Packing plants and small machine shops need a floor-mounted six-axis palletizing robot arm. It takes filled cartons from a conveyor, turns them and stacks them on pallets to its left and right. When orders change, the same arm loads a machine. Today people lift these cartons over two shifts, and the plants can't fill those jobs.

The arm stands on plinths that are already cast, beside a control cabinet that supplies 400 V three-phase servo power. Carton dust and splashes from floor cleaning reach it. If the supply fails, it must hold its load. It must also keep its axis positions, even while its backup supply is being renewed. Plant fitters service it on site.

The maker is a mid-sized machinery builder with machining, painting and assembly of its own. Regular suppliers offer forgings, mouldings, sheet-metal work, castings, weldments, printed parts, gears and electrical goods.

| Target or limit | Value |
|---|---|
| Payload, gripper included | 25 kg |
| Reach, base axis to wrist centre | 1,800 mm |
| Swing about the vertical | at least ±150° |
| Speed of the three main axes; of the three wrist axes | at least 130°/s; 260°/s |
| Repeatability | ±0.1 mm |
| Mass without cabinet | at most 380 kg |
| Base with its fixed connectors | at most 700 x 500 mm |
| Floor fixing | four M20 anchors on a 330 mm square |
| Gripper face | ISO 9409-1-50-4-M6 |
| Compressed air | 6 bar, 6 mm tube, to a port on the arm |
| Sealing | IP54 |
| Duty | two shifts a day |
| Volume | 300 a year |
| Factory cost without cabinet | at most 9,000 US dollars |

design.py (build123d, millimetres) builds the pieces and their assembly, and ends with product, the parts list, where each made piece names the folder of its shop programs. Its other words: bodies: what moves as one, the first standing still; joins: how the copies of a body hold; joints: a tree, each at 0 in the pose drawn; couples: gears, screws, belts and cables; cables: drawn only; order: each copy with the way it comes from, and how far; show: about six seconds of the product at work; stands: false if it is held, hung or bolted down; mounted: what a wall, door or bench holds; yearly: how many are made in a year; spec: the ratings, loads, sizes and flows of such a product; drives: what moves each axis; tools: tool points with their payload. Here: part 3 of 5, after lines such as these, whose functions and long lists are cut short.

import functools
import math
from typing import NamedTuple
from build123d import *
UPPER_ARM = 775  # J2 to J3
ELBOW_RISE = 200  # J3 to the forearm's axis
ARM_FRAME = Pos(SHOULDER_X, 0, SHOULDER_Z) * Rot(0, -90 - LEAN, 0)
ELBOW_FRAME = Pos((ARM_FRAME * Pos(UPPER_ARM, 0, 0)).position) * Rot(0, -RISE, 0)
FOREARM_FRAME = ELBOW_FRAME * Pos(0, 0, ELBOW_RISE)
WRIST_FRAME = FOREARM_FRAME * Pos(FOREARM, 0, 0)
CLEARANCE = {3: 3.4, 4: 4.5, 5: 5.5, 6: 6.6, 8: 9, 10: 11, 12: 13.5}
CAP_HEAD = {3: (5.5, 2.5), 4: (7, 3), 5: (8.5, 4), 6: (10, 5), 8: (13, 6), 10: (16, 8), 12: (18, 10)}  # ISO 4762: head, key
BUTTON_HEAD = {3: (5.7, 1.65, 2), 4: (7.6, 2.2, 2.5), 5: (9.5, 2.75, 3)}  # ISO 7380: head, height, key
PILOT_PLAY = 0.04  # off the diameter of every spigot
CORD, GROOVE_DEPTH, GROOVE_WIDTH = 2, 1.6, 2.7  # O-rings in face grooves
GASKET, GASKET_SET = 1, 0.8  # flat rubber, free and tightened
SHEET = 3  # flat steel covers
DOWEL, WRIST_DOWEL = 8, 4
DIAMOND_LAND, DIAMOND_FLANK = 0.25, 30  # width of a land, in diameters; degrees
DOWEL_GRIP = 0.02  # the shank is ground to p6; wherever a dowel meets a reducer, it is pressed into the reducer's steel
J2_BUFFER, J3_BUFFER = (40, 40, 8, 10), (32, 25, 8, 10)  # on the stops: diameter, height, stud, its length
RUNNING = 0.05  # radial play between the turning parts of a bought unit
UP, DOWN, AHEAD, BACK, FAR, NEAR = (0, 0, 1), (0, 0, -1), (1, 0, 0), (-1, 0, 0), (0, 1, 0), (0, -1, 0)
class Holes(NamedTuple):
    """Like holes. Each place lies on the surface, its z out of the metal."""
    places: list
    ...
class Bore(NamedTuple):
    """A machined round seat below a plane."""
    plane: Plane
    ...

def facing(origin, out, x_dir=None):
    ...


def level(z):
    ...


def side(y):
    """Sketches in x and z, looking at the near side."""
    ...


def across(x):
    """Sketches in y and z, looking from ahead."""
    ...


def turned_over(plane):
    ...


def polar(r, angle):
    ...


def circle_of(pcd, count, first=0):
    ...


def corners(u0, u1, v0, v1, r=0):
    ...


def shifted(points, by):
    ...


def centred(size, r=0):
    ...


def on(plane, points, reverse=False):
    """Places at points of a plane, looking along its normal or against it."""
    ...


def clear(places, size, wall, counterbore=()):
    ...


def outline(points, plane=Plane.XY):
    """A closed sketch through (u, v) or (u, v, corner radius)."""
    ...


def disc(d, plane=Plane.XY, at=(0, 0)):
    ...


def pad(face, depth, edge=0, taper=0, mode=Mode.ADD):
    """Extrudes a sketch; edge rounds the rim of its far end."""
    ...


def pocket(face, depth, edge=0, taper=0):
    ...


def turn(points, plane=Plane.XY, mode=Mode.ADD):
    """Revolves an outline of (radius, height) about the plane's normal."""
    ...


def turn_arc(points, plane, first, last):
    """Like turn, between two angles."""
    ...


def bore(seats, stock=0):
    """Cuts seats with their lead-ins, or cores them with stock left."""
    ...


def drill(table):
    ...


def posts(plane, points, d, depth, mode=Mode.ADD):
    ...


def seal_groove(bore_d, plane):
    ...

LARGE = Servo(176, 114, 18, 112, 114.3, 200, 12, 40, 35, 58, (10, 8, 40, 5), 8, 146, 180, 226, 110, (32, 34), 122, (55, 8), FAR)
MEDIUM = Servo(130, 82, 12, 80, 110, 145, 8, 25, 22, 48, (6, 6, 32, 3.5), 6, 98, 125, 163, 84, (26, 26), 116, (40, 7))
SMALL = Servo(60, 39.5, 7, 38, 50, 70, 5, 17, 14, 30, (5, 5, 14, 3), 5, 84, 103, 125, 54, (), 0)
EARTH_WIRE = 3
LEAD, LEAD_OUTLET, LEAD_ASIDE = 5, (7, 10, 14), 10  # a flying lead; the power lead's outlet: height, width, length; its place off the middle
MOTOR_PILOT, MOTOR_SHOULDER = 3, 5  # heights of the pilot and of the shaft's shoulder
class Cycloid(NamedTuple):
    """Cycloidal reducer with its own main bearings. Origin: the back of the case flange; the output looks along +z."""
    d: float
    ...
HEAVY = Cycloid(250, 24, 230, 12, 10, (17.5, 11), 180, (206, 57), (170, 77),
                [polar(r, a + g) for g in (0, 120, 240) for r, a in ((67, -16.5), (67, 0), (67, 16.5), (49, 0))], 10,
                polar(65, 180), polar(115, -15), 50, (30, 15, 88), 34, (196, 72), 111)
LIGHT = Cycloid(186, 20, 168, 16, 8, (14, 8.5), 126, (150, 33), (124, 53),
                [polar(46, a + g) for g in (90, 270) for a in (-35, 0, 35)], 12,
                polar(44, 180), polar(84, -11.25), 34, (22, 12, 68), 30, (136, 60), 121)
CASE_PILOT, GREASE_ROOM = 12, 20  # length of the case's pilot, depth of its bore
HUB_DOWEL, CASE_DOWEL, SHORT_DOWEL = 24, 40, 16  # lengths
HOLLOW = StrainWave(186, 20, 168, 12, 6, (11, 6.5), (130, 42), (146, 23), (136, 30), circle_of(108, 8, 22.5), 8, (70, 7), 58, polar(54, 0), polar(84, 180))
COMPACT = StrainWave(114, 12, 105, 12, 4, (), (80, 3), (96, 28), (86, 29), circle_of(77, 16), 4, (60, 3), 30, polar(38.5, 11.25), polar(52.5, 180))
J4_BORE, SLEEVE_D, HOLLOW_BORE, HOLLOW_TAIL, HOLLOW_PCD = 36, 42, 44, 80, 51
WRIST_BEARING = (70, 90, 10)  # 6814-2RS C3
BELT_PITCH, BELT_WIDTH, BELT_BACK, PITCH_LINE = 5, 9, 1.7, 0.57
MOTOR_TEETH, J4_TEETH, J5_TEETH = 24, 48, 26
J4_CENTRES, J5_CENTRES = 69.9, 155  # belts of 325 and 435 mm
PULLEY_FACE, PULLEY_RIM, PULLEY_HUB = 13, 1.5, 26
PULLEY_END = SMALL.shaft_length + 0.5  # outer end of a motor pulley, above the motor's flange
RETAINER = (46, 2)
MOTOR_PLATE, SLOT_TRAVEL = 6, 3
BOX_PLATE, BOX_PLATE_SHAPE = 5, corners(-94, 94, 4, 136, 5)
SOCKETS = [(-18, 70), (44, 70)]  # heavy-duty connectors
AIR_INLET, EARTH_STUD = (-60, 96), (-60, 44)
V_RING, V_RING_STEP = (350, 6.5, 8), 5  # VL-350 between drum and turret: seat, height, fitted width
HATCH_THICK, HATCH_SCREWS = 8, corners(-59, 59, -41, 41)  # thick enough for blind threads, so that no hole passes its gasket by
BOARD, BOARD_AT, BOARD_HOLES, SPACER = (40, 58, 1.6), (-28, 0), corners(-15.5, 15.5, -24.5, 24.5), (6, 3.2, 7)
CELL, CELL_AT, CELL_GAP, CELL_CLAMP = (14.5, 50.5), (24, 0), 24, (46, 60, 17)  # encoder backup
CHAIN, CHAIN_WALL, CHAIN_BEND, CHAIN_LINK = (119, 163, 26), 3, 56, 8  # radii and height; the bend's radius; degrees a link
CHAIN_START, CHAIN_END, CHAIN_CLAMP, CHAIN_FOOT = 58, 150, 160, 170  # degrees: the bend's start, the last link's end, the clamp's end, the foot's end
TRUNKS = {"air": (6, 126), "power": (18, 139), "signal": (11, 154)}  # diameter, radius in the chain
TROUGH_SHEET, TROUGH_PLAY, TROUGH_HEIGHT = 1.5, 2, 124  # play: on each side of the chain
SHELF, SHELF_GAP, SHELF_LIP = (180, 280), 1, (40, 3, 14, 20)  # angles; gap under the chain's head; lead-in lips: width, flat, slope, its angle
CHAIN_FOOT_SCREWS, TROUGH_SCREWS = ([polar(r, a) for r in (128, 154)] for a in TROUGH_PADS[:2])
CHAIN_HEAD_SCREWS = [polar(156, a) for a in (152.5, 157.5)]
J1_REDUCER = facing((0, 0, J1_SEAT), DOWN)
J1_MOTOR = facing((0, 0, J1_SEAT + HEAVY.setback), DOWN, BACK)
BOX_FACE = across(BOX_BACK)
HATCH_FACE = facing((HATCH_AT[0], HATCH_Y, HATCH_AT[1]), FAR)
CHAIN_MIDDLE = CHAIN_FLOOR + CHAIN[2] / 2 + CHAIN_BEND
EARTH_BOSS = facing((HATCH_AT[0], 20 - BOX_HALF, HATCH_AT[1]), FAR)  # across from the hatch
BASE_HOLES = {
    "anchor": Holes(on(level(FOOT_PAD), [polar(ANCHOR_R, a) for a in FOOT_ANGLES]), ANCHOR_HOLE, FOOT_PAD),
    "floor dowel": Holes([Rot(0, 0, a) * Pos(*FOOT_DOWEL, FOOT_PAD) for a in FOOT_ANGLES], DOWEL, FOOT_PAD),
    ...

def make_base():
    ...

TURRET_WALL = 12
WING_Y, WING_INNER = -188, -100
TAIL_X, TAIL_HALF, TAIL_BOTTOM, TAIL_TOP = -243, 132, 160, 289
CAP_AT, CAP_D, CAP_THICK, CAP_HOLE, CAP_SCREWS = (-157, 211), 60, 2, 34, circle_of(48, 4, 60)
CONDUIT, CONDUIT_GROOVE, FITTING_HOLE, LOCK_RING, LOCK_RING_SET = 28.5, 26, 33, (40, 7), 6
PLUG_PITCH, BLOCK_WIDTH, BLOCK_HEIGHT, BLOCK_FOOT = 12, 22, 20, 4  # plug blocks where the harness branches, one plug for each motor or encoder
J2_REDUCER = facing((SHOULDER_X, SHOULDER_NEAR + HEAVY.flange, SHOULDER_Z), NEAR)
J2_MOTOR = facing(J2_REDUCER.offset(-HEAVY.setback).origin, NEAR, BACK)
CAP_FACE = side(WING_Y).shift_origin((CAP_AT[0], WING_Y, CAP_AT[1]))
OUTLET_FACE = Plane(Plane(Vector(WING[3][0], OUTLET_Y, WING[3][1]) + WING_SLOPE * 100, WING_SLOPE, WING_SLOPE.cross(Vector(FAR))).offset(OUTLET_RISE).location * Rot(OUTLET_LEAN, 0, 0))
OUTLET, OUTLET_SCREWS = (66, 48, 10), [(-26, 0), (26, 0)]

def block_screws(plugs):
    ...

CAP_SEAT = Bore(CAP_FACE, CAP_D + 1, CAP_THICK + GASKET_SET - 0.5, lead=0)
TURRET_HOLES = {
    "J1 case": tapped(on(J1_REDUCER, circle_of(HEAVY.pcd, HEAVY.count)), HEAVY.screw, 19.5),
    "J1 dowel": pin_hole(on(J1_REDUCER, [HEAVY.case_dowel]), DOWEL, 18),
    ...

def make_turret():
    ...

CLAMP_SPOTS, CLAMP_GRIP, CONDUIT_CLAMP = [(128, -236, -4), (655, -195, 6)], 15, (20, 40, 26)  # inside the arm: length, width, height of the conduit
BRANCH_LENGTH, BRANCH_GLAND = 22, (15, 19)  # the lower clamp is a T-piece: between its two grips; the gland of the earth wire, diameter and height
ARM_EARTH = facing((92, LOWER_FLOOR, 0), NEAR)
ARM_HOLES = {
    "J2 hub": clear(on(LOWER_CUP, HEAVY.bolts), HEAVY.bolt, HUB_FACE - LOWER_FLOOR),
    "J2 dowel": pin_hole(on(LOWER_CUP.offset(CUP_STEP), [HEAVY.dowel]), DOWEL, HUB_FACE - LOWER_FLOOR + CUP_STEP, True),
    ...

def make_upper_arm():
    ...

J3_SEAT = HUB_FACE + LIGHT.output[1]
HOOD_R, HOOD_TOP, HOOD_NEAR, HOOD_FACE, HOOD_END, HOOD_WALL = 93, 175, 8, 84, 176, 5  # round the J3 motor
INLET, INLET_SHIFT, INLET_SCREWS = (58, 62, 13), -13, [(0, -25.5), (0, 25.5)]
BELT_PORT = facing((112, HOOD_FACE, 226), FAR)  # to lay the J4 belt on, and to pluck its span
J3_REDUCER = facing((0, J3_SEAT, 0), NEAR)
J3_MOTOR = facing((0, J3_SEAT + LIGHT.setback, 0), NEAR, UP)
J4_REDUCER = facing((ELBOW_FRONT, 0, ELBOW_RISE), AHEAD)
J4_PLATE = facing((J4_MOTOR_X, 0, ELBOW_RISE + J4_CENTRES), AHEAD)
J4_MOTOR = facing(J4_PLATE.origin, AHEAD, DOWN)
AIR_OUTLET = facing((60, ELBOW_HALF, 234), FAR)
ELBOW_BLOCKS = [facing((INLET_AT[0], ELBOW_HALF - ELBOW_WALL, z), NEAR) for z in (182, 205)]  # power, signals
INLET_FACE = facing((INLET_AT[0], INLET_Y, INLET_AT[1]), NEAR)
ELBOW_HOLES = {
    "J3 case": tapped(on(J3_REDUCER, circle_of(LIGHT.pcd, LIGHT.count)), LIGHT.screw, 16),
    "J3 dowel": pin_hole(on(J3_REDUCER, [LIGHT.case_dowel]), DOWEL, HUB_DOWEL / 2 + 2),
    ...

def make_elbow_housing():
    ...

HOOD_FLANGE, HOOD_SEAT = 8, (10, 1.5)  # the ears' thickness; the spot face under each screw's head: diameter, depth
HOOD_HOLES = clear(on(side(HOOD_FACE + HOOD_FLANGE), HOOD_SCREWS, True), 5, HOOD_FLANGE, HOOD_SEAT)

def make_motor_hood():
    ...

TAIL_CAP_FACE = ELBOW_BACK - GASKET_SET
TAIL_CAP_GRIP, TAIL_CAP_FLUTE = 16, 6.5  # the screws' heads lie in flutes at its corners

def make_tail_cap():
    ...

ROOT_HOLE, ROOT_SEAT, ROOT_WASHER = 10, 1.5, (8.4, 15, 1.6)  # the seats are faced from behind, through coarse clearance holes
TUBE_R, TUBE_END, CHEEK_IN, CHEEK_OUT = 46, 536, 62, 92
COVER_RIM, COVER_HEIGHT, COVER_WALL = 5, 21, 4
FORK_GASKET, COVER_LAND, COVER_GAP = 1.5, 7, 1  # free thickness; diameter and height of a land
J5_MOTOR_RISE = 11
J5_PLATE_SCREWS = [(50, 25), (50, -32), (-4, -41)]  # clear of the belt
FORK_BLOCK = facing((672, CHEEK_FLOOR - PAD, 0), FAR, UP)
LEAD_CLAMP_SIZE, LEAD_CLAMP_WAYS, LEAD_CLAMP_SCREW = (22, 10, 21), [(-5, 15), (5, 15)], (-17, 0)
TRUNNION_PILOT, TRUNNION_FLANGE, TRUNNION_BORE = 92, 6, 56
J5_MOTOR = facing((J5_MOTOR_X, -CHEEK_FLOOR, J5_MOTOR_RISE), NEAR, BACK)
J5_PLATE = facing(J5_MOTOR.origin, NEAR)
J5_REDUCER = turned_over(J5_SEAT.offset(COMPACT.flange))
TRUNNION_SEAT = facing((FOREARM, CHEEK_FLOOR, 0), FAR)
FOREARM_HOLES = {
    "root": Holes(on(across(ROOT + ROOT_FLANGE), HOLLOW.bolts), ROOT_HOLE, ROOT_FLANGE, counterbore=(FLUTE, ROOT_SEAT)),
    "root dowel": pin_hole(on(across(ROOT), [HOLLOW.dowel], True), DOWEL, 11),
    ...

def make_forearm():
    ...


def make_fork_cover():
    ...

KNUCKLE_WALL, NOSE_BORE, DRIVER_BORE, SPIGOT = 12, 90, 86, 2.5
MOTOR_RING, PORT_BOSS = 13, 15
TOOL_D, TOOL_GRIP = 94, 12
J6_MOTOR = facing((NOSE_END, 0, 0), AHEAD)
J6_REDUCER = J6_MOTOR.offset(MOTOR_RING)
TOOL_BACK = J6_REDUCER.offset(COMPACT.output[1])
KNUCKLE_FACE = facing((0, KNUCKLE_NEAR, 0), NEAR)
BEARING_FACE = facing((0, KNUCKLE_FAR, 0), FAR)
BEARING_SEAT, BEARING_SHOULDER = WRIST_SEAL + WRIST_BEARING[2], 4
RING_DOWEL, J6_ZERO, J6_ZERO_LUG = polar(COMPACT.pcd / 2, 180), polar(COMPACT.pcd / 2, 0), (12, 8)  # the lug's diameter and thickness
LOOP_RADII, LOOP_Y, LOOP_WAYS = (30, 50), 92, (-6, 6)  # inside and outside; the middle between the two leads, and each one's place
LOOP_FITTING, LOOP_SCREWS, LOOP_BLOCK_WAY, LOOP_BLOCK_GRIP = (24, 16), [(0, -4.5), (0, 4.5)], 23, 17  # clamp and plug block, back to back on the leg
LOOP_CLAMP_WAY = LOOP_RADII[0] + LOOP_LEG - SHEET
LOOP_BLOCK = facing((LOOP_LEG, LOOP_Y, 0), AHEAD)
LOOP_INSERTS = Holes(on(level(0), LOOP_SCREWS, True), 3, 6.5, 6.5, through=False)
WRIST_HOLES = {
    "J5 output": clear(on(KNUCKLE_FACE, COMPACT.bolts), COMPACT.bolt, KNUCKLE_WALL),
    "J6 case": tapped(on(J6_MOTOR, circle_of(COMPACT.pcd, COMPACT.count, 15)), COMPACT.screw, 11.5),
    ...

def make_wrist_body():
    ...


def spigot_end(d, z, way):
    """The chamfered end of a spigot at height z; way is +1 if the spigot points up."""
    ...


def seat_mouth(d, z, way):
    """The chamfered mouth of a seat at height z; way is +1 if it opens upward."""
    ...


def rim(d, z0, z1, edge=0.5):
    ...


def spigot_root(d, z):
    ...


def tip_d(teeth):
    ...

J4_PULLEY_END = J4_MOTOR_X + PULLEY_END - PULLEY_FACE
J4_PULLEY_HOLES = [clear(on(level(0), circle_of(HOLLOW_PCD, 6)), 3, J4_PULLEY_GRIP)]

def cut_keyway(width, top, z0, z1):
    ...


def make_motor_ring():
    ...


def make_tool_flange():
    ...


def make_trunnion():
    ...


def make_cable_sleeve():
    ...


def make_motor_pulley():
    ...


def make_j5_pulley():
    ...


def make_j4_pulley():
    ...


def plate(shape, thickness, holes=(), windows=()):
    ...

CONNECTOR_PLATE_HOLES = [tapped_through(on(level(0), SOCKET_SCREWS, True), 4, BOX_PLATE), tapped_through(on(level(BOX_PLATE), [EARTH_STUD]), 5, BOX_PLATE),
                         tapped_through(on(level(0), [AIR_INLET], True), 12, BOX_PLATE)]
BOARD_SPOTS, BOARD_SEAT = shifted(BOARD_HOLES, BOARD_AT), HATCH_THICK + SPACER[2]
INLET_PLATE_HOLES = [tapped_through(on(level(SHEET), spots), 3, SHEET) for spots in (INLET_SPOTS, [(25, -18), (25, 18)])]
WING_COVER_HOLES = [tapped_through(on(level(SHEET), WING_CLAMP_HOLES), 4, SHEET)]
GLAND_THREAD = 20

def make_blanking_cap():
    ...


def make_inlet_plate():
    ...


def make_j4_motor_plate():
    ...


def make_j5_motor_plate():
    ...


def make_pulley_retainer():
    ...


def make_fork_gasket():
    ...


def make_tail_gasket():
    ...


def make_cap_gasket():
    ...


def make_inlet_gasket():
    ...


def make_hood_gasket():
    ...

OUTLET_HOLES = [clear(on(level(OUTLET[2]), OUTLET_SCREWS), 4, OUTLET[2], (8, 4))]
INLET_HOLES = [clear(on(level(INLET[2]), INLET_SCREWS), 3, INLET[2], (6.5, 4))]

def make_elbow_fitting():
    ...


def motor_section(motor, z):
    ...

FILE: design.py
def cut_fins(motor, start, end):
    """Grooves along the four flats, between two lengths behind the flange face."""
    with BuildSketch(level(-start)) as fins, PolarLocations(motor.square / 2, 4), GridLocations(0, motor.flat * 0.62, 1, 2):
        Rectangle(motor.square / 30, motor.flat / 14)
    extrude(fins.sketch, start - end, mode=Mode.SUBTRACT)


def socket(plane, d, height):
    """A keyed round socket."""
    turn([(0, -4), (d * 0.42, -4), (d * 0.42, height * 0.4), (d / 2, height * 0.4), (d / 2, height - 1), (d / 2 - 1, height), (d * 0.36, height), (d * 0.36, height * 0.6), (0, height * 0.6)], plane)
    pad(outline(corners(d * 0.28, d * 0.4, -d / 16, d / 16), plane.offset(height * 0.5)), height * 0.45)


def power_socket(motor):
    """Or where the flying lead leaves its outlet, backward along the motor."""
    if not motor.socket:
        return facing(((motor.square + LEAD_OUTLET[0]) / 2, LEAD_ASIDE, -motor.stator), DOWN)
    return facing((motor.square / 2, 0, -motor.stator + motor.socket[0] * 0.6), AHEAD)


def encoder_socket(motor):
    return facing((0, 0, -(motor.brake + motor.encoder) / 2), motor.encoder_way).offset(motor.encoder_d / 2 - 1)


def encoder_socket_size(motor):
    return (motor.socket[0] * 0.75, motor.socket[1] * 0.7 + 1) if motor.socket else (LEAD + 3, 4)


def make_stator(motor):
    with BuildPart() as stator:
        with BuildSketch() as flange:
            Rectangle(motor.square, motor.square)
            Circle(motor.corner, mode=Mode.INTERSECT)
        extrude(flange.sketch, -motor.flange)
        extrude(motor_section(motor, 0), -motor.stator)
        turn([(0, 0), spigot_root(motor.pilot, 0), *spigot_end(motor.pilot, MOTOR_PILOT, 1), (0, MOTOR_PILOT)])
        cut_fins(motor, motor.flange + 6, motor.stator)
        journal, gap = motor.journal / 2 + RUNNING, motor.square / 4 + 0.5
        turn([(0, 5), (journal, 5), (journal, -motor.flange - 6), (gap, -motor.flange - 6), (gap, 10 - motor.stator), (journal, 10 - motor.stator), (journal, -motor.stator - 1),
              (0, -motor.stator - 1)], mode=Mode.SUBTRACT)
        if motor.socket:
            socket(power_socket(motor), *motor.socket)
        else:
            height, width, length = LEAD_OUTLET
            pad(outline(corners(-height / 2 - 3, height / 2, -width / 2, width / 2, 2), power_socket(motor)), -length)
        drill([clear(on(level(0), circle_of(motor.pcd, 4, 45)), motor.screw, motor.flange - 1)])
        if motor.oil_seal:
            bore([Bore(level(MOTOR_PILOT), *motor.oil_seal, lead=0.3)])
    return stator.part


def key_centre(motor):
    return motor.shaft_length - 3 - motor.key[2] / 2


def cut_key_seat(motor, z):
    width, _, length, depth = motor.key
    with BuildSketch(facing((motor.shaft / 2 - depth, 0, z), AHEAD, UP)) as seat:
        SlotOverall(length, width)
    extrude(seat.sketch, 2 * depth, mode=Mode.SUBTRACT)


def shaft_end(motor, z):
    return Holes(on(level(z), [(0, 0)]), motor.end_screw, 2.4 * motor.end_screw + 1, 2.4 * motor.end_screw + 1, through=False)


def make_rotor(motor):
    journal, drum, shaft = motor.journal / 2, motor.square / 4, motor.shaft / 2 - 0.005
    with BuildPart() as rotor:
        turn([(0, 10 - motor.encoder), (journal / 2, 10 - motor.encoder), (journal / 2, -motor.brake + 3), (journal, -motor.brake + 3), (journal, 10.1 - motor.stator),
              (drum, 10.1 - motor.stator), (drum, -motor.flange - 6.1), (journal, -motor.flange - 6.1), (journal, MOTOR_SHOULDER), (shaft, MOTOR_SHOULDER),
              (shaft, motor.shaft_length - 0.5), (shaft - 0.5, motor.shaft_length), (0, motor.shaft_length)])
        cut_key_seat(motor, key_centre(motor))
        drill([shaft_end(motor, motor.shaft_length)])
    return rotor.part


def make_brake(motor):
    with BuildPart() as brake:
        extrude(motor_section(motor, -motor.stator), motor.stator - motor.brake)
        posts(level(-motor.stator), [(0, 0)], motor.journal + 1, motor.stator - motor.brake, Mode.SUBTRACT)
        if motor.socket:
            cut_fins(motor, motor.stator, motor.brake - 6)
            # the heads of its tie screws, sunk in its end
            head, key = CAP_HEAD[motor.screw // 2]
            for spot in [p for u, v in centred((motor.square * 0.86, motor.flat * 0.76)) for p in ((u, v), (v, u))]:
                end = facing((*spot, -motor.brake), DOWN)
                turn([(head / 2 + 0.5, 0), (head / 2 + 0.5, -4), (head / 2, -4), (head / 2, -1), (key / 2, -1), (key / 2, -3), (0, -3), (0, 0)], end, Mode.SUBTRACT)
    return brake.part


def make_encoder(motor):
    r = motor.encoder_d / 2
    with BuildPart() as encoder:
        turn([(motor.journal / 4 + 0.5, -motor.brake), (r, -motor.brake), (r - 1, -motor.encoder, r / 8), (0, -motor.encoder), (0, 9 - motor.encoder), (motor.journal / 4 + 0.5, 9 - motor.encoder)])
        d, height = encoder_socket_size(motor)
        if motor.socket:
            socket(encoder_socket(motor), d, height)
        else:
            posts(encoder_socket(motor), [(0, 0)], d, height)
    return encoder.part


def make_key(motor):
    """In its seat on a shaft along z."""
    width, height, length, depth = motor.key
    with BuildPart() as key:
        with BuildSketch(facing((motor.shaft / 2 - depth, 0, 0), AHEAD, UP)):
            SlotOverall(length, width)
        extrude(amount=height)
    return key.part


SEAL_WIDTH = 8

def carrier_steps(reducer, play=0):
    r, top = reducer.output[0] / 2 - PILOT_PLAY / 2 + play, reducer.barrel[1] - SEAL_WIDTH - 3
    return [(r - 7, 4 - CASE_PILOT - 40 * play), (r - 7, 6 - play), (r + 5, 6 - play), (r + 5, top + play), (r, top + play)]


def case_holes(reducer):
    first = 0 if isinstance(reducer, Cycloid) else 15
    return clear(on(level(reducer.flange), circle_of(reducer.pcd, reducer.count, first)), reducer.screw, reducer.flange, reducer.counterbore)


def dowel_holes(reducer):
    """Through the case's flange, and in the output."""
    d, depth = (WRIST_DOWEL, SHORT_DOWEL / 2) if reducer is COMPACT else (DOWEL, 14 if reducer is HOLLOW else HUB_DOWEL / 2)
    return Holes(on(level(reducer.flange), [reducer.case_dowel]), d, reducer.flange), Holes(on(level(reducer.output[1]), [reducer.dowel]), d, depth, through=False)


def output_holes(reducer):
    return Holes(on(level(reducer.output[1]), reducer.bolts), reducer.bolt, *[2.2 * reducer.bolt + 1] * 2, through=False)


def make_cycloid_case(reducer):
    (barrel, end), inside = reducer.barrel, carrier_steps(reducer, RUNNING)
    seat = reducer.output[0] / 2 + 9
    with BuildPart() as case:
        turn([(inside[0][0], -CASE_PILOT), *spigot_end(reducer.pilot, -CASE_PILOT, -1), spigot_root(reducer.pilot, 0), *rim(reducer.d, 0, reducer.flange, 1), (barrel / 2, reducer.flange),
              (barrel / 2, end - 1), (barrel / 2 - 1, end), (seat, end), (seat, end - SEAL_WIDTH), (inside[-1][0], end - SEAL_WIDTH), *inside[:0:-1]])
        seal_groove(reducer.seals[0], turned_over(level(0)))
        drill([case_holes(reducer), dowel_holes(reducer)[0]])
    return case.part


def make_cycloid_output(reducer):
    d, face = reducer.output
    with BuildPart() as output:
        turn([(reducer.hub / 2 + 1, 4 - CASE_PILOT), *carrier_steps(reducer), *spigot_end(d, face, 1), (reducer.hub / 2 + 1, face)])
        seal_groove(reducer.seals[1], level(face))
        drill([output_holes(reducer), dowel_holes(reducer)[1]])
    return output.part


def make_shaft_seal(shaft_d, seat_d, width):
    """The grease is on the side of z = 0."""
    shaft, seat = shaft_d / 2, seat_d / 2
    with BuildPart() as seal:
        turn([(shaft, 2), (shaft + 2, 1), (shaft + 2, width - 2.5), (seat - 2, width - 2.5), (seat - 2, 0), (seat, 0), (seat, width), (shaft + 1, width), (shaft, 4)])
    return seal.part


def make_oil_seal(reducer):
    return make_shaft_seal(reducer.output[0] - PILOT_PLAY, reducer.output[0] + 18, SEAL_WIDTH)


def keyed_hub(motor, d, end):
    """A hub that is drawn against the shoulder of a motor's shaft."""
    width, height, _, depth = motor.key
    bottom = motor.shaft_length + 0.5
    turn([(motor.shaft / 2 + 0.5, MOTOR_SHOULDER), *rim(d, MOTOR_SHOULDER, end), (CLEARANCE[motor.end_screw] / 2, end), (CLEARANCE[motor.end_screw] / 2, bottom), (motor.shaft / 2, bottom),
          (motor.shaft / 2, MOTOR_SHOULDER + 0.5)])
    cut_keyway(width, motor.shaft / 2 - depth + height + 0.3, 0, bottom)


def make_input_gear(reducer, motor):
    """In the motor's coordinates."""
    tip, teeth, end = reducer.pinion
    module, start = tip / (teeth + 2), motor.shaft_length + 6
    flanks = [polar(tip / 2 - depth * module, (k + phase) * 360 / teeth) for k in range(teeth) for depth, phase in ((2.25, -0.3), (1, -0.25), (0, -0.1), (0, 0.1), (1, 0.25), (2.25, 0.3))]
    with BuildPart() as gear:
        keyed_hub(motor, reducer.hub, start)
        pad(outline(flanks, level(start)), end - start)
        posts(level(start - 1), [(0, 0)], CLEARANCE[motor.end_screw], end, Mode.SUBTRACT)
    return gear.part


def wave_steps(reducer, play=0):
    r = reducer.output[0] / 2 + play
    return [(r - 6, 3 - play), (r - 6, 8 - play), (r + 2, 8 - play), (r + 2, 14 + play), (r, 14 + play)]


def make_wave_case(reducer, shaft):
    (pilot, length), (boss, end), inside = reducer.pilot, reducer.boss, wave_steps(reducer, RUNNING)
    hub = shaft / 2 + RUNNING
    with BuildPart() as case:
        turn([(hub, -length), *spigot_end(pilot, -length, -1), spigot_root(pilot, 0), *rim(reducer.d, 0, reducer.flange), spigot_root(boss, reducer.flange), *spigot_end(boss, end, 1),
              (inside[-1][0], end), *inside[::-1], (hub, inside[0][1])])
        drill([case_holes(reducer), dowel_holes(reducer)[0]])
    return case.part


def make_wave_output(reducer):
    (d, face), (recess, depth) = reducer.output, reducer.recess
    hub, way = reducer.hub / 2 + RUNNING, HOLLOW_BORE / 2 if reducer is HOLLOW else reducer.hub / 2 - 4
    step = 16 if reducer is HOLLOW else 21.1
    with BuildPart() as output:
        turn([(hub, 3), *wave_steps(reducer), (d / 2, face - 0.5), (d / 2 - 0.5, face), *seat_mouth(recess, face, 1), (recess / 2, face - depth), (way, face - depth), (way, step), (hub, step)])
        drill([output_holes(reducer), dowel_holes(reducer)[1]])
    return output.part


HOLLOW_SHAFT_HOLES = Holes(on(level(-HOLLOW_TAIL), circle_of(HOLLOW_PCD, 6), True), 3, 8, 8, through=False)
J5_SHAFT_END = COMPACT.flange + 0.5 - PULLEY_END
J6_HUB_END = SMALL.shaft_length + 4


def make_j4_wave_generator():
    with BuildPart() as shaft:
        turn([(HOLLOW_BORE / 2, -HOLLOW_TAIL), *spigot_end(HOLLOW.hub, -HOLLOW_TAIL, -1), spigot_root(HOLLOW.hub, 15.9), (HOLLOW_BORE / 2, 15.9)])
        drill([HOLLOW_SHAFT_HOLES])
    return shaft.part


J5_SHAFT_HOLE = shaft_end(SMALL, -J5_SHAFT_END)
J5_KEY_SIZE = (5, 5, 12, 3)
J5_KEY = -J5_SHAFT_END - 1 - J5_KEY_SIZE[2] / 2


def make_j5_wave_generator():
    """Its shaft points along +z, away from the reducer."""
    shaft, shoulder = SMALL.shaft / 2 - 0.005, COMPACT.pilot[1] + 1
    with BuildPart() as generator:
        turn([(0, -21), *rim(COMPACT.hub, -21, -3), (SMALL.journal / 2, -3), (SMALL.journal / 2, shoulder), (shaft, shoulder),
              (shaft, -J5_SHAFT_END - 0.5), (shaft - 0.5, -J5_SHAFT_END), (0, -J5_SHAFT_END)])
        cut_key_seat(SMALL._replace(key=J5_KEY_SIZE), J5_KEY)
        drill([J5_SHAFT_HOLE])
    return generator.part


def make_j6_wave_generator():
    """In the motor's coordinates."""
    with BuildPart() as generator:
        keyed_hub(SMALL, COMPACT.hub, J6_HUB_END)
    return generator.part


def make_bearing_ring(outer):
    small, large, width = WRIST_BEARING

    def track(play):
        r = small / 2 + 3 + play
        return [(r, 3 - play), (r + 3, 3 - play), (r + 3, width - 3 + play), (r, width - 3 + play)]
    lip = small / 2 + 3 + RUNNING
    with BuildPart() as ring:
        if outer:
            turn([(lip, 0.3), (large / 2 - 2.5, 0.3), (large / 2 - 2.5, 0), *rim(large, 0, width), (large / 2 - 2.5, width), (large / 2 - 2.5, width - 0.3), (lip, width - 0.3), *track(RUNNING)[::-1]])
        else:
            turn([(small / 2 + 0.5, 0), (small / 2 + 3, 0), *track(0), (small / 2 + 3, width), (small / 2 + 0.5, width), (small / 2, width - 0.5), (small / 2, 0.5)])
    return ring.part


def make_belt(teeth, centres):
    """Round a motor pulley at the origin and a driven one on +x."""
    with BuildPart() as belt:
        for lift, mode in ((BELT_BACK, Mode.ADD), (0, Mode.SUBTRACT)):
            small, large = tip_d(MOTOR_TEETH) / 2 + lift, tip_d(teeth) / 2 + lift
            leave = math.degrees(math.acos((small - large) / centres))
            with BuildSketch() as loop:
                with BuildLine():
                    rear = ThreePointArc(polar(small, leave), (-small, 0), polar(small, -leave))
                    front = ThreePointArc(*shifted([polar(large, -leave), (large, 0), polar(large, leave)], (centres, 0)))
                    Line(rear @ 1, front @ 0)
                    Line(front @ 1, rear @ 0)
                make_face()
            extrude(loop.sketch, BELT_WIDTH / 2, both=True, mode=mode)
    return belt.part


def make_o_ring(bore_d):
    with BuildPart() as ring:
        Torus((bore_d + CORD) / 2, CORD / 2)
    return ring.part


def make_v_ring():
    """As fitted; free, its bore is 315 and its lip stands 2.5 higher."""
    r, height, width = V_RING[0] / 2, *V_RING[1:]
    with BuildPart() as ring:
        turn([(r, 0), (r + 4, 0), (r + 5, 4.5), (r + 2.5, 5), (r + height, width - 0.6), (r + height - 0.5, width + 0.3), (r + height - 2, width), (r, 6)])
    return ring.part


def shank(size, length):
    tip = min(0.12 * size, 0.6)
    return [(0, -length), (size / 2 - tip, -length), (size / 2, tip - length), (size / 2, 0)]


def hex_socket(z, key, depth):
    with BuildSketch(level(z)) as sketch:
        RegularPolygon(key / 2, 6, major_radius=False)
    extrude(sketch.sketch, -depth, mode=Mode.SUBTRACT)


@functools.cache
def make_screw(kind, size, length):
    """ISO 4762 cap screws, ISO 7380 button heads and ISO 4026 plugs."""
    with BuildPart() as screw:
        if kind == "ISO4762":
            head, key = CAP_HEAD[size]
            turn([*shank(size, length), (head / 2, 0), (head / 2, 0.9 * size), (head / 2 - 0.08 * size, size), (0, size)])
            hex_socket(size, key, 0.55 * size)
        elif kind == "ISO7380":
            head, height, key = BUTTON_HEAD[size]
            turn([*shank(size, length), (head / 2, 0), (head / 2, 0.15 * height), (0.4 * head, 0.65 * height), (0.22 * head, height), (0, height)])
            hex_socket(height, key, 0.6 * height)
        else:
            turn([*shank(size, length), (0, 0)])
            hex_socket(0, size / 2, 0.4 * size)
    return screw.part


def make_dowel(d, length, pressed):
    """The round shank begins at z = 0; the lands of the diamond head lie on y."""
    shank, head, land = d + DOWEL_GRIP, d - PILOT_PLAY, DIAMOND_LAND * d
    slope = math.tan(math.radians(DIAMOND_FLANK))
    tip = (math.sqrt(head ** 2 - land ** 2) + land / slope) / 2
    with BuildPart() as pin:
        turn([(0, 0), *rim(shank, 0, length, d / 10)[:2], (shank / 2, pressed), (head / 2, pressed), *rim(head, 0, length, d / 10)[2:], (0, length)])
        with BuildSketch(level(pressed)) as relief:
            Circle(d)
            Polygon((tip * slope, 0), (0, tip), (-tip * slope, 0), (0, -tip), align=None, mode=Mode.SUBTRACT)
        extrude(relief.sketch, length - pressed, mode=Mode.SUBTRACT)
    return pin.part


def make_washer(hole=5.3, d=10, thickness=1):
    with BuildPart() as washer:
        plate(disc(d), thickness, [([(0, 0)], hole)])
    return washer.part


def make_buffer(d, height, stud, length):
    with BuildPart() as buffer:
        turn([*shank(stud, length), (d / 2, 0), (d / 2, height, 1.5), (0, height)])
    return buffer.part


def make_spacer():
    with BuildPart() as spacer:
        plate(disc(SPACER[0]), SPACER[2], [([(0, 0)], SPACER[1])])
    return spacer.part


def make_cell():
    with BuildPart() as cell:
        turn([(0, 0), *rim(CELL[0], 0, CELL[1]), (0, CELL[1])])
    return cell.part


def grid(across_ways, along):
    return [(u, v) for u in across_ways for v in along]


# Contacts and their size. Power: two modules of 3 x 40 A (J1, J2), one of 20 x 16 A (J3 to J6), one of 12 x 10 A (brakes). Signals: 42 x 10 A.
SOCKET_WAYS = [[(grid((-9, 0, 9), (-31, -17)), 5), (grid(range(-12, 13, 6), range(-5, 14, 6)), 3), (grid(range(-9, 10, 6), (23, 28, 33)), 2.5)],
               [(grid(range(-10, 11, 4), range(-21, 22, 7)), 2.5)]]


def make_heavy_connector(size, ways):
    """Bulkhead housing with its insert; the flange lies on z = 0."""
    (width, length, height), cutout, holes = size
    with BuildPart() as housing:
        plate(outline(centred((width, length), 4)), 4, [(centred(holes), CLEARANCE[4])])
        pad(outline(centred((width, length - 20), 5), level(4)), height - 4, 1.5)
        pad(outline(centred((cutout[0] - 2, cutout[1] - 4), 3)), -14)
        pocket(outline(centred((width - 8, length - 28), 3), level(height)), -10)
        for contacts, d in ways:
            posts(level(height - 10), contacts, d, -6, Mode.SUBTRACT)
        for way in (-1, 1):
            posts(across(way * width / 2), [(30 - length / 2, 14), (length / 2 - 30, 14)], 7, way * 3)
    return housing.part


def make_socket_gasket(size):
    body, cutout, holes = size
    with BuildPart() as gasket:
        plate(outline(centred(body, 4)), GASKET, [(centred(holes), CLEARANCE[4])], [outline(centred(cutout, 3))])
    return gasket.part


def make_gland_seal():
    with BuildPart() as seal:
        plate(disc(24), GASKET, [([(0, 0)], GLAND_THREAD)])
    return seal.part


def make_gland():
    """M20 x 1.5, the thread toward -z."""
    with BuildPart() as gland:
        with BuildSketch():
            RegularPolygon(12, 6, major_radius=False)
        extrude(amount=5)
        turn([(0, -9), (GLAND_THREAD / 2, -9), (GLAND_THREAD / 2, 5), (11.5, 5), (11.5, 22, 4), (0, 22)])
        posts(level(-9), [(0, 0)], 13, 31, Mode.SUBTRACT)
    return gland.part


def make_gland_nut():
    with BuildPart() as nut:
        with BuildSketch():
            RegularPolygon(12, 6, major_radius=False)
            Circle(GLAND_THREAD / 2, mode=Mode.SUBTRACT)
        extrude(amount=4)
    return nut.part


def make_coupling(tube, capped=False):
    """Bulkhead push-in coupling, M12."""
    with BuildPart() as coupling:
        with BuildSketch():
            RegularPolygon(8.5, 6, major_radius=False)
        extrude(amount=6)
        turn([(0, -14), (6, -14), (6, 11), (0, 11)])
        posts(level(-14), [(0, 0)], tube + 0.2, 25, Mode.SUBTRACT)
        if capped:
            pad(disc(15, level(7)), 8, 1)
    return coupling.part


def make_plug_block(plugs):
    """A row of six-way plugs, each keyed to its own place."""
    row = [((k - (plugs - 1) / 2) * PLUG_PITCH, 0) for k in range(plugs)]
    with BuildPart() as block:
        plate(outline(centred((plugs * PLUG_PITCH + 16, BLOCK_WIDTH), 2)), BLOCK_FOOT, [(block_screws(plugs), CLEARANCE[4])])
        for plug in row:
            pad(outline(shifted(centred((PLUG_PITCH - 1, BLOCK_WIDTH), 2), plug)), BLOCK_HEIGHT)
        posts(level(BLOCK_HEIGHT), [way for plug in row for way in shifted(grid((-2.5, 2.5), (-6, 0, 6)), plug)], 3, -3, Mode.SUBTRACT)
    return block.part


def conduit_grip(length):
    """A bore with two ribs that lie in the conduit's grooves, as (radius, height)."""
    r, rib = CONDUIT / 2, CONDUIT_GROOVE / 2
    return [(r, 0), *[p for z in (length / 2 - 1.7, length / 2 + 1.7) for p in ((r, z - 0.7), (rib, z - 0.4), (rib, z + 0.4), (r, z + 0.7))], (r, length)]


def make_lock_ring():
    with BuildPart() as ring:
        turn([*conduit_grip(LOCK_RING[1])[::-1], (LOCK_RING[0] / 2, 0), (LOCK_RING[0] / 2, LOCK_RING[1])])
    return ring.part


CLAMP_INSERT = Holes(on(level(0), [(0, 0)], True), 5, 11, 11, through=False)


def make_conduit_clamp():
    """With its lid snapped shut; the conduit runs along x."""
    length, width, height = CONDUIT_CLAMP
    with BuildPart() as clamp:
        pad(outline([(-width / 2, 0), (width / 2, 0), (width / 2, height + width / 2, width / 2 - 1), (-width / 2, height + width / 2, width / 2 - 1)], across(-length / 2)), length)
        turn([(0, 0), *conduit_grip(length), (0, length)], facing((-length / 2, 0, height), AHEAD), Mode.SUBTRACT)
        posts(level(0), [(0, 0)], CLAMP_INSERT.d, CLAMP_INSERT.depth, Mode.SUBTRACT)
    return clamp.part


BRANCH_X = (CONDUIT_CLAMP[0] + BRANCH_LENGTH) / 2
BRANCH_TOP = CONDUIT_CLAMP[2] + CONDUIT_CLAMP[1] / 2 + BRANCH_GLAND[1]


def make_conduit_branch():
    """A T-piece on the foot of a conduit clamp. Each end grips and seals one length of conduit; the gland looks along +z."""
    (length, width, height), (d, tall) = CONDUIT_CLAMP, BRANCH_GLAND
    way, far = facing((length / 2, 0, height), AHEAD), BRANCH_LENGTH + length
    with BuildPart() as branch:
        add(make_conduit_clamp())
        turn([(CONDUIT_GROOVE / 2, 0), (CONDUIT_GROOVE / 2, BRANCH_LENGTH), *shifted(conduit_grip(length), (0, BRANCH_LENGTH)), (width / 2 - 1, far), (width / 2 - 1, 0)], way)
        gland = facing((BRANCH_X, 0, BRANCH_TOP), UP)
        turn([(0, 0), (d / 2, 0, 3), (d / 2, -tall - 6), (0, -tall - 6)], gland)
        with BuildSketch(gland.offset(-tall + 2)):
            RegularPolygon(d / 2 + 0.5, 6, major_radius=False)
        extrude(amount=5)
        turn([(0, 0), (EARTH_WIRE / 2, 0), (EARTH_WIRE / 2, 4 - tall), (d / 2 - 3, -tall), (d / 2 - 2, height - BRANCH_TOP), (0, height - BRANCH_TOP)], gland, Mode.SUBTRACT)
    return branch.part


def make_loop_clamp():
    """With its lid snapped shut; the leads run along y."""
    with BuildPart() as clamp:
        pad(outline(centred(LOOP_FITTING, 2)), LOOP_CLAMP_WAY + LEAD)
        posts(side(LOOP_FITTING[1] / 2), [(way, LOOP_CLAMP_WAY) for way in LOOP_WAYS], LEAD, LOOP_FITTING[1], Mode.SUBTRACT)
        posts(level(0), LOOP_SCREWS, LOOP_INSERTS.d, LOOP_INSERTS.depth, Mode.SUBTRACT)
    return clamp.part


def make_loop_block():
    """Two keyed couplers with their plugs home; the leads run along y."""
    height = LOOP_BLOCK_WAY + LEAD + 1
    with BuildPart() as block:
        pad(outline(centred(LOOP_FITTING, 2)), height, 1.5)
        for way in (-1, 1):
            posts(side(way * LOOP_FITTING[1] / 2), [(u, LOOP_BLOCK_WAY) for u in LOOP_WAYS], LEAD + 1, 2 * way, Mode.SUBTRACT)
        drill([clear(on(level(height), LOOP_SCREWS), 3, height, (6, height - LOOP_BLOCK_GRIP))])
    return block.part


def make_lead_clamp():
    width, length, height = LEAD_CLAMP_SIZE
    with BuildPart() as clamp:
        plate(outline(corners(LEAD_CLAMP_SCREW[0] - 5, 0, -length / 2, length / 2, 2)), BLOCK_FOOT, [([LEAD_CLAMP_SCREW], CLEARANCE[4])])
        pad(outline([(-width / 2, 0), (width / 2, 0), (width / 2, height, 5), (-width / 2, height, 5)], side(length / 2)), length)
        posts(side(length / 2), LEAD_CLAMP_WAYS, LEAD, length, Mode.SUBTRACT)
    return clamp.part


CHAIN_HEAD = Holes(on(level(TAIL_BOTTOM + TURRET_WALL - CHAIN_MIDDLE), CHAIN_HEAD_SCREWS), 4, 9, 9, through=False)


def make_chain_run(way):
    """The lower run with the bend (-1) or the upper run (+1), each with a clamp that grips the trunks. The bend's middle lies at z = 0."""
    inner, outer, height = CHAIN
    run, start = way * CHAIN_BEND, Rot(0, 0, CHAIN_START)
    with BuildPart() as chain:
        for wall, mode in ((0, Mode.ADD), (CHAIN_WALL, Mode.SUBTRACT)):
            half = height / 2 - wall
            with BuildPart(mode=mode):
                turn(corners(inner + wall, outer - wall, CHAIN_BEND - (height + SHELF_GAP) / 2, 2 * run))
                with BuildSketch(Plane(start * across(0).location)) as bend:
                    Circle(CHAIN_BEND + half)
                    Circle(CHAIN_BEND - half, mode=Mode.SUBTRACT)
                    Rectangle(4 * CHAIN_BEND, 4 * CHAIN_BEND, align=(Align.MAX, Align.CENTER), mode=Mode.INTERSECT)
                extrude(bend.sketch, outer + 1, mode=Mode.INTERSECT)
                turn_arc(corners(inner + wall, outer - wall, run - half, run + half), Plane.XY, CHAIN_START, CHAIN_END if wall else CHAIN_CLAMP)
        links = (CHAIN_END - CHAIN_START) // CHAIN_LINK
        with BuildSketch(level(run)) as gaps, PolarLocations((inner + outer) / 2, links, CHAIN_START + CHAIN_LINK / 2, links * CHAIN_LINK):
            Rectangle(outer - inner - 2 * CHAIN_WALL - 2, 10)
        extrude(gaps.sketch, height, both=True, mode=Mode.SUBTRACT)
        with BuildSketch(Plane(Rot(0, 0, CHAIN_END - 1) * side(0).location)) as grips:
            for d, r in TRUNKS.values():
                with Locations((r, run)):
                    Circle(d / 2)
        revolve(grips.sketch, Axis.Z, CHAIN_CLAMP - CHAIN_END + 2, mode=Mode.SUBTRACT)
        if way > 0:
            turn_arc(corners(inner + 28, outer, run + height / 2 - 1, CHAIN_HEAD.places[0].position.Z), Plane.XY, CHAIN_END, CHAIN_CLAMP)
            drill([CHAIN_HEAD])
        else:
            turn_arc(corners(inner + 1, outer - 1, run - height / 2, run - height / 2 + CHAIN_WALL), Plane.XY, CHAIN_END + 2, CHAIN_FOOT)
            drill([clear(on(level(run - height / 2 + CHAIN_WALL), CHAIN_FOOT_SCREWS), 4, CHAIN_WALL)])
    return chain.part


# ---------------------------------------------------------------- where everything sits
WORLD = Location()
MOTORS = {1: J1_MOTOR.location, 2: J2_MOTOR.location, 3: ELBOW_FRAME * J3_MOTOR.location, 4: ELBOW_FRAME * J4_MOTOR.location,
          5: FOREARM_FRAME * J5_MOTOR.location, 6: WRIST_FRAME * J6_MOTOR.location}
CASES = {1: J1_REDUCER.location, 2: J2_REDUCER.location, 3: ELBOW_FRAME * J3_REDUCER.location, 4: ELBOW_FRAME * J4_REDUCER.location,
         5: FOREARM_FRAME * J5_REDUCER.location, 6: WRIST_FRAME * J6_REDUCER.location}
OUTPUTS = {**CASES, 2: ARM_FRAME * side(J2_REDUCER.origin.Y).location, 3: ARM_FRAME * facing((UPPER_ARM, J3_SEAT, 0), NEAR).location}
J5_INPUT = CASES[5] * Rot(180, 0, 0)
J5_PULLEY = J5_INPUT * Pos(0, 0, PULLEY_END - COMPACT.flange)
J4_PULLEY = ELBOW_FRAME * facing((J4_PULLEY_END, 0, ELBOW_RISE), BACK).location
PULLEY_ENDS = [MOTORS[4] * Pos(0, 0, PULLEY_END), MOTORS[5] * Pos(0, 0, PULLEY_END), J5_PULLEY]
BELT_PLANE = Pos(0, 0, PULLEY_END - PULLEY_FACE / 2)
J4_BELT = ELBOW_FRAME * J4_PLATE.location * BELT_PLANE * Rot(0, 0, -90)
J5_BELT = FOREARM_FRAME * J5_PLATE.location * BELT_PLANE * Rot(0, 0, -math.degrees(math.asin(J5_MOTOR_RISE / J5_CENTRES)))
CONNECTOR_PLATE = BOX_FACE.offset(-GASKET_SET - BOX_PLATE).location
BATTERY_HATCH = turned_over(HATCH_FACE.offset(GASKET_SET + HATCH_THICK)).location
INLET_COVER = ELBOW_FRAME * INLET_FACE.offset(GASKET_SET).location
DUCT_COVER, LID = side(WING_Y).offset(GASKET_SET).location, level(TAIL_TOP + GASKET_SET).location
BLANKING_CAPS = [CAP_FACE.offset(GASKET_SET - CAP_SEAT.depth).location, ELBOW_FRAME * BELT_PORT.offset(GASKET_SET).location]
FITTINGS = [OUTLET_FACE.location, INLET_COVER * Pos(INLET_SHIFT, 0, SHEET)]
HOOD = ELBOW_FRAME * Pos(0, GASKET_SET, 0)
TOOL = WRIST_FRAME * TOOL_BACK.location
FORK_SIDES = [FOREARM_FRAME, FOREARM_FRAME * Rot(180, 0, 0)]
GASKET_SEAT = GASKET_SET - GASKET
UNDER_COVER = GASKET_SEAT / 2 - GASKET_SET
AIR_COUPLINGS = [CONNECTOR_PLATE * on(level(0), [AIR_INLET], True)[0], ELBOW_FRAME * AIR_OUTLET.location]
CELL_TOPS = [BATTERY_HATCH * Pos(CELL_AT[0] + way * CELL_GAP / 2, CELL[1] / 2, HATCH_THICK + CELL[0] / 2) for way in (-1, 1)]
SOCKET_SEATS = [CONNECTOR_PLATE * place for place in on(level(0), SOCKETS, True)]
BEARING = WRIST_FRAME * BEARING_FACE.offset(-BEARING_SEAT).location
SMALL_BLOCKS = [*(ELBOW_FRAME * block.location for block in ELBOW_BLOCKS), FOREARM_FRAME * FORK_BLOCK.location]


def dowel_seat(frame, at, z, pressed, way=UP):
    """Its shank ends at height z, where the head begins; the lands stand square to the radius."""
    return frame * Plane((*at, z), (*at, 0), way).offset(-pressed).location


HUB_DOWELS = [*(dowel_seat(OUTPUTS[j], unit.dowel, unit.output[1], dowel_holes(unit)[1].depth) for j, unit in ((1, HEAVY), (2, HEAVY), (3, LIGHT), (4, HOLLOW))),
              *(dowel_seat(CASES[j], unit.case_dowel, 0, HUB_DOWEL / 2, DOWN) for j, unit in ((3, LIGHT), (4, HOLLOW)))]
CASE_DOWELS = [dowel_seat(CASES[j], HEAVY.case_dowel, 0, HEAVY.flange, DOWN) for j in (1, 2)]
WRIST_DOWELS = [dowel_seat(frame, at, z, SHORT_DOWEL / 2, way) for frame, at, z, way in (
    (CASES[5], COMPACT.case_dowel, COMPACT.flange, UP), (CASES[5], COMPACT.dowel, COMPACT.output[1], UP), (MOTORS[6], RING_DOWEL, 0, UP),
    (CASES[6], J6_ZERO, 0, DOWN), (CASES[6], COMPACT.dowel, COMPACT.output[1], UP))]


def lifted(frame, z):
    return frame * Pos(0, 0, z)


def seated(frame, holes, grip=0):
    return [lifted(frame * place, grip) for place in holes.places]


def spread(frame, points, z=0):
    return [frame * Pos(u, v, z) for u, v in points]


def heading(frame, way=UP):
    """A direction of a frame, in the product's coordinates."""
    return [round(v, 6) for v in (frame * Pos(way)).position - frame.position]


def point(frame, *at):
    return [round(v, 3) for v in (frame * Pos(*at)).position]


CAP, BUTTON, PLUG = "ISO4762", "ISO7380", "ISO4026"
CASE_GRIP = {reducer.screw: reducer.flange - reducer.counterbore[1] for reducer in (HEAVY, LIGHT, HOLLOW)}
PLATE_SEATS = {4: seated(ELBOW_FRAME, ELBOW_HOLES["J4 plate"], MOTOR_PLATE), 5: spread(FOREARM_FRAME * J5_PLATE.location, J5_PLATE_SCREWS, MOTOR_PLATE)}
EARTH_SEATS = [CONNECTOR_PLATE * Pos(*EARTH_STUD, BOX_PLATE), EARTH_BOSS.location, ARM_FRAME * ARM_EARTH.location]
WASHERS = [*PLATE_SEATS[4], *PLATE_SEATS[5], *EARTH_SEATS]
ROOT_SEATS = seated(FOREARM_FRAME, FOREARM_HOLES["root"], -ROOT_SEAT)
BUFFER_SEATS = {j: seated(ARM_FRAME, ARM_HOLES[f"J{j} buffers"]) for j in (2, 3)}
MOTOR_SEALS = {j: lifted(MOTORS[j], MOTOR_PILOT) * Rot(180, 0, 0) for j in (1, 2, 3)}
GREASE_COUPLING, DRAIN_COUPLING = (BASE_HOLES[name].places[0] for name in ("grease", "drain"))


def motor_seats(joint, motor):
    return [MOTORS[joint] * place for place in on(level(-motor.flange), circle_of(motor.pcd, 4, 45), True)]


# Cap screws are class 12.9 and button heads 10.9. All go in with medium threadlocker, which also seals the threads that run through a wall.
# name: standard, thread, length, body, places
SCREWS = {
    "J1 hub": (CAP, 10, 45, "base", seated(WORLD, BASE_HOLES["hub"])),
    "J1 case": (CAP, 10, 30, "turret", seated(WORLD, TURRET_HOLES["J1 case"], CASE_GRIP[HEAVY.screw])),
    "J1 motor": (CAP, 12, 35, "turret", motor_seats(1, LARGE)),
    "J1 gear": (CAP, 8, 45, "J1 rotor", [lifted(MOTORS[1], HEAVY.pinion[2])]),
    "J2 hub": (CAP, 10, 45, "upper arm", seated(ARM_FRAME, ARM_HOLES["J2 hub"])),
    "J2 case": (CAP, 10, 30, "turret", seated(WORLD, TURRET_HOLES["J2 case"], CASE_GRIP[HEAVY.screw])),
    "J2 motor": (CAP, 12, 35, "turret", motor_seats(2, LARGE)),
    "J2 gear": (CAP, 8, 45, "J2 rotor", [lifted(MOTORS[2], HEAVY.pinion[2])]),
    "J3 hub": (CAP, 12, 40, "upper arm", seated(ARM_FRAME, ARM_HOLES["J3 hub"])),
    "J3 case": (CAP, 8, 25, "elbow", seated(ELBOW_FRAME, ELBOW_HOLES["J3 case"], CASE_GRIP[LIGHT.screw])),
    "J3 motor": (CAP, 8, 25, "elbow", motor_seats(3, MEDIUM)),
    "J3 gear": (CAP, 6, 30, "J3 rotor", [lifted(MOTORS[3], LIGHT.pinion[2])]),

    "J4 case": (CAP, 6, 25, "elbow", seated(ELBOW_FRAME, ELBOW_HOLES["J4 case"], CASE_GRIP[HOLLOW.screw])),
    "J4 pulley": (CAP, 3, 25, "J4 input", seated(J4_PULLEY, J4_PULLEY_HOLES[0])),
    "J4 motor": (CAP, 5, 12, "elbow", motor_seats(4, SMALL)),
    "J4 shaft": (BUTTON, 5, 12, "J4 rotor", [lifted(PULLEY_ENDS[0], RETAINER[1])]),
    "J4 plate": (CAP, 5, 16, "elbow", [lifted(place, 1) for place in PLATE_SEATS[4]]),
    "J4 draw": (BUTTON, 3, 20, "elbow", seated(ELBOW_FRAME, ELBOW_HOLES["J4 draw"])),
    "root": (CAP, 8, 30, "forearm", [lifted(place, ROOT_WASHER[2]) for place in ROOT_SEATS]),
    "J5 case": (CAP, 4, 20, "forearm", seated(FOREARM_FRAME, FOREARM_HOLES["J5 case"], COMPACT.flange)),
    "J5 output": (CAP, 4, 20, "wrist", [WRIST_FRAME * place for place in on(KNUCKLE_FACE.offset(-KNUCKLE_WALL), COMPACT.bolts, True)]),
    "J5 motor": (CAP, 5, 12, "forearm", motor_seats(5, SMALL)),
    "J5 shaft": (BUTTON, 5, 12, "J5 rotor", [lifted(PULLEY_ENDS[1], RETAINER[1])]),
    "J5 pulley": (BUTTON, 5, 12, "J5 input", [lifted(PULLEY_ENDS[2], RETAINER[1])]),
    "J5 plate": (CAP, 5, 16, "forearm", [lifted(place, 1) for place in PLATE_SEATS[5]]),
    "trunnion": (CAP, 4, 12, "forearm", seated(FOREARM_FRAME, FOREARM_HOLES["trunnion"], TRUNNION_FLANGE)),
    "J6 motor": (CAP, 5, 16, "wrist", motor_seats(6, SMALL)),
    "loop bracket": (BUTTON, 4, 10, "wrist", seated(WRIST_FRAME, WRIST_HOLES["loop bracket"], SHEET)),
    "loop block": (CAP, 3, 25, "wrist", spread(WRIST_FRAME * LOOP_BLOCK.location, LOOP_SCREWS, LOOP_BLOCK_GRIP)),
    "J6 shaft": (BUTTON, 5, 12, "J6 rotor", [lifted(MOTORS[6], J6_HUB_END)]),
    "J6 case": (CAP, 4, 35, "wrist", seated(WRIST_FRAME, WRIST_HOLES["J6 case"], MOTOR_RING + COMPACT.flange)),
    "tool flange": (CAP, 4, 20, "flange", spread(TOOL, COMPACT.bolts, TOOL_GRIP)),
    "test port": (CAP, 6, 8, "wrist", seated(WRIST_FRAME, WRIST_HOLES["test port"])),
    "near cover": (CAP, 4, 12, "forearm", seated(FOREARM_FRAME, FOREARM_HOLES["near cover"], COVER_GAP + COVER_RIM)),
    "far cover": (CAP, 4, 12, "forearm", seated(FOREARM_FRAME, FOREARM_HOLES["far cover"], COVER_GAP + COVER_RIM)),
    "hood": (CAP, 5, 16, "elbow", seated(HOOD, HOOD_HOLES, -HOOD_SEAT[1])),
    "tail cap": (CAP, 5, 25, "elbow", seated(ELBOW_FRAME, ELBOW_HOLES["tail cap"], GASKET_SET + TAIL_CAP_GRIP)),
    "elbow block": (CAP, 4, 10, "elbow", seated(ELBOW_FRAME, ELBOW_HOLES["block"], BLOCK_FOOT)),
    "fork block": (CAP, 4, 10, "forearm", seated(FOREARM_FRAME, FOREARM_HOLES["block"], BLOCK_FOOT)),
    "inlet plate": (BUTTON, 4, 10, "elbow", seated(ELBOW_FRAME, ELBOW_HOLES["inlet"], GASKET_SET + SHEET)),
    "inlet spares": (BUTTON, 3, 8, "elbow", seated(INLET_COVER, INLET_PLATE_HOLES[1])),
    "belt port": (BUTTON, 3, 8, "elbow", seated(ELBOW_FRAME, ELBOW_HOLES["port"], GASKET_SET + CAP_THICK)),
    "conduit clamps": (CAP, 5, 25, "upper arm", seated(ARM_FRAME, ARM_HOLES["clamp"])),
    "elbow fitting": (CAP, 3, 12, "elbow", seated(INLET_COVER, INLET_PLATE_HOLES[0], INLET[2] - INLET_HOLES[0].counterbore[1])),
    "turret fitting": (CAP, 4, 12, "turret", seated(WORLD, TURRET_HOLES["outlet"], OUTLET[2] - OUTLET_HOLES[0].counterbore[1])),
    "turret blocks": (CAP, 4, 10, "turret", seated(WORLD, TURRET_HOLES["blocks"], BLOCK_FOOT)),
    "duct cover": (BUTTON, 4, 10, "turret", seated(WORLD, TURRET_HOLES["wing"], GASKET_SET + SHEET)),
    "duct plugs": (PLUG, 4, 3, "turret", seated(DUCT_COVER, WING_COVER_HOLES[0])),
    "junction lid": (BUTTON, 4, 10, "turret", seated(WORLD, TURRET_HOLES["lid"], GASKET_SET + SHEET)),
    "blanking cap": (BUTTON, 3, 8, "turret", seated(WORLD, TURRET_HOLES["cap"], GASKET_SET + CAP_THICK)),
    "J1 grease": (PLUG, 10, 10, "turret", seated(WORLD, TURRET_HOLES["J1 grease"])),
    "J2 grease": (PLUG, 10, 10, "turret", seated(WORLD, TURRET_HOLES["J2 grease"], -0.5)),
    "J3 grease": (PLUG, 10, 10, "elbow", seated(ELBOW_FRAME, ELBOW_HOLES["J3 grease"], -0.5)),
    "hub grease": (PLUG, 10, 10, "upper arm", [place for name in ("J2 grease", "J3 grease") for place in seated(ARM_FRAME, ARM_HOLES[name], -0.5)]),
    "J1 stop": (PLUG, 6, 16, "base", seated(WORLD, BASE_HOLES["stop"], 16 - BASE_HOLES["stop"].depth - PILOT_PLAY / 2)),
    "chain foot": (CAP, 4, 12, "base", seated(WORLD, BASE_HOLES["chain"], TROUGH_SHEET + CHAIN_WALL)),
    "trough": (BUTTON, 4, 10, "base", seated(WORLD, BASE_HOLES["trough"], TROUGH_SHEET)),
    "chain head": (BUTTON, 4, 16, "turret", seated(WORLD, TURRET_HOLES["chain"])),
    "connector plate": (CAP, 6, 16, "base", seated(WORLD, BASE_HOLES["plate"], GASKET_SET + BOX_PLATE)),
    "connectors": (CAP, 4, 10, "base", seated(CONNECTOR_PLATE, CONNECTOR_PLATE_HOLES[0], GASKET_SET + 4)),
    "plate earth": (BUTTON, 5, 6, "base", [lifted(EARTH_SEATS[0], 1)]),
    "base earth": (CAP, 5, 8, "base", [lifted(EARTH_SEATS[1], 1)]),
    "arm earth": (CAP, 5, 8, "upper arm", [lifted(EARTH_SEATS[2], 1)]),
    "battery hatch": (BUTTON, 4, 16, "base", seated(WORLD, BASE_HOLES["hatch"], GASKET_SET + HATCH_THICK)),
    "board": (CAP, 3, 12, "base", spread(BATTERY_HATCH, BOARD_SPOTS, BOARD_SEAT + BOARD[2])),
    "cell clamp": (CAP, 3, 20, "base", spread(BATTERY_HATCH, [CELL_AT], HATCH_THICK + CELL_CLAMP[2])),
}
SCREW_WORDS = {CAP: "Cap screw", BUTTON: "Button screw", PLUG: "Plug screw"}


def screw_name(kind, size, length):
    return f"{SCREW_WORDS[kind]} M{size}x{length}"


def screws(*sizes):
    """All copies of one screw."""
    return [place * make_screw(*sizes) for entry in SCREWS.values() if entry[:3] == sizes for place in entry[4]]


SEAL_MIDDLE = GROOVE_DEPTH / 2

if __name__ == "__main__":
    motor_parts = (make_stator, make_rotor, make_brake, make_encoder, make_key)
    large_stator, large_rotor, large_brake, large_encoder, large_key = (make(LARGE) for make in motor_parts)
    medium_stator, medium_rotor, medium_brake, medium_encoder, medium_key = (make(MEDIUM) for make in motor_parts)
    small_stator, small_rotor, small_brake, small_encoder, small_key = (make(SMALL) for make in motor_parts)
    heavy_case, heavy_output, heavy_gear, heavy_seal = make_cycloid_case(HEAVY), make_cycloid_output(HEAVY), make_input_gear(HEAVY, LARGE), make_oil_seal(HEAVY)
    compact_output = make_wave_output(COMPACT)
    fork_cover, fork_gasket, motor_pulley, retainer = make_fork_cover(), make_fork_gasket(), make_motor_pulley(), make_pulley_retainer()
    air_coupling, gland, gland_nut, gland_seal = make_coupling(TRUNKS["air"][0]), make_gland(), make_gland_nut(), make_gland_seal()
    plug_block, small_block, lock_ring = make_plug_block(6), make_plug_block(4), make_lock_ring()
    large_buffer, buffer, large_seal = make_buffer(*J2_BUFFER), make_buffer(*J3_BUFFER), make_shaft_seal(LARGE.journal, *LARGE.oil_seal)
    cell, spacer, washer, root_washer = make_cell(), make_spacer(), make_washer(), make_washer(*ROOT_WASHER)
    hub_dowel, case_dowel = make_dowel(DOWEL, HUB_DOWEL, HUB_DOWEL / 2), make_dowel(DOWEL, CASE_DOWEL, HEAVY.flange)
    wrist_dowel = make_dowel(WRIST_DOWEL, SHORT_DOWEL, SHORT_DOWEL / 2)
    blanking_cap, cap_gasket = make_blanking_cap(), make_cap_gasket()
    case_ring, output_ring, motor_ring = (make_o_ring(d) for d in (*HEAVY.seals, LARGE.seal))
    assembly = Compound(children=[
        WORLD * make_base(),  # Base-1
        WORLD * make_turret(),  # Turret-1
        ARM_FRAME * make_upper_arm(),  # Upper arm-1
        ELBOW_FRAME * make_elbow_housing(),  # Elbow housing-1
        FOREARM_FRAME * make_forearm(),  # Forearm-1
        WRIST_FRAME * make_wrist_body(),  # Wrist body-1
        TOOL * make_tool_flange(),  # Tool flange-1
        MOTORS[6] * make_motor_ring(),  # J6 motor ring-1
        FOREARM_FRAME * TRUNNION_SEAT.location * make_trunnion(),  # Trunnion-1
        lifted(CASES[4], HOLLOW.output[1] - HOLLOW.recess[1]) * make_cable_sleeve(),  # Cable sleeve-1
        *[place * motor_pulley for place in PULLEY_ENDS[:2]],  # Motor pulley
        J4_PULLEY * make_j4_pulley(),  # J4 pulley-1
        J5_PULLEY * make_j5_pulley(),  # J5 pulley-1
        *[place * retainer for place in PULLEY_ENDS],  # Pulley retainer
        ELBOW_FRAME * J4_PLATE.location * make_j4_motor_plate(),  # J4 motor plate-1
        FOREARM_FRAME * J5_PLATE.location * make_j5_motor_plate(),  # J5 motor plate-1
        *[frame * Pos(0, -CHEEK_OUT - COVER_GAP, 0) * fork_cover for frame in FORK_SIDES],  # Fork cover
        *[frame * side(-CHEEK_OUT).offset((COVER_GAP - FORK_GASKET) / 2).location * fork_gasket for frame in FORK_SIDES],  # Fork gasket
        HOOD * make_motor_hood(),  # J3 motor hood-1
        HOOD * side(HOOD_FACE).offset(GASKET_SEAT / 2).location * make_hood_gasket(),  # Hood gasket-1
        ELBOW_FRAME * make_tail_cap(),  # Tail cap-1
        ELBOW_FRAME * across(TAIL_CAP_FACE + GASKET_SEAT / 2).location * make_tail_gasket(),  # Tail gasket-1
        INLET_COVER * make_inlet_plate(),  # Inlet plate-1
        lifted(INLET_COVER, UNDER_COVER) * make_inlet_gasket(),  # Inlet gasket-1
        FITTINGS[1] * make_elbow_fitting(),  # Elbow fitting-1
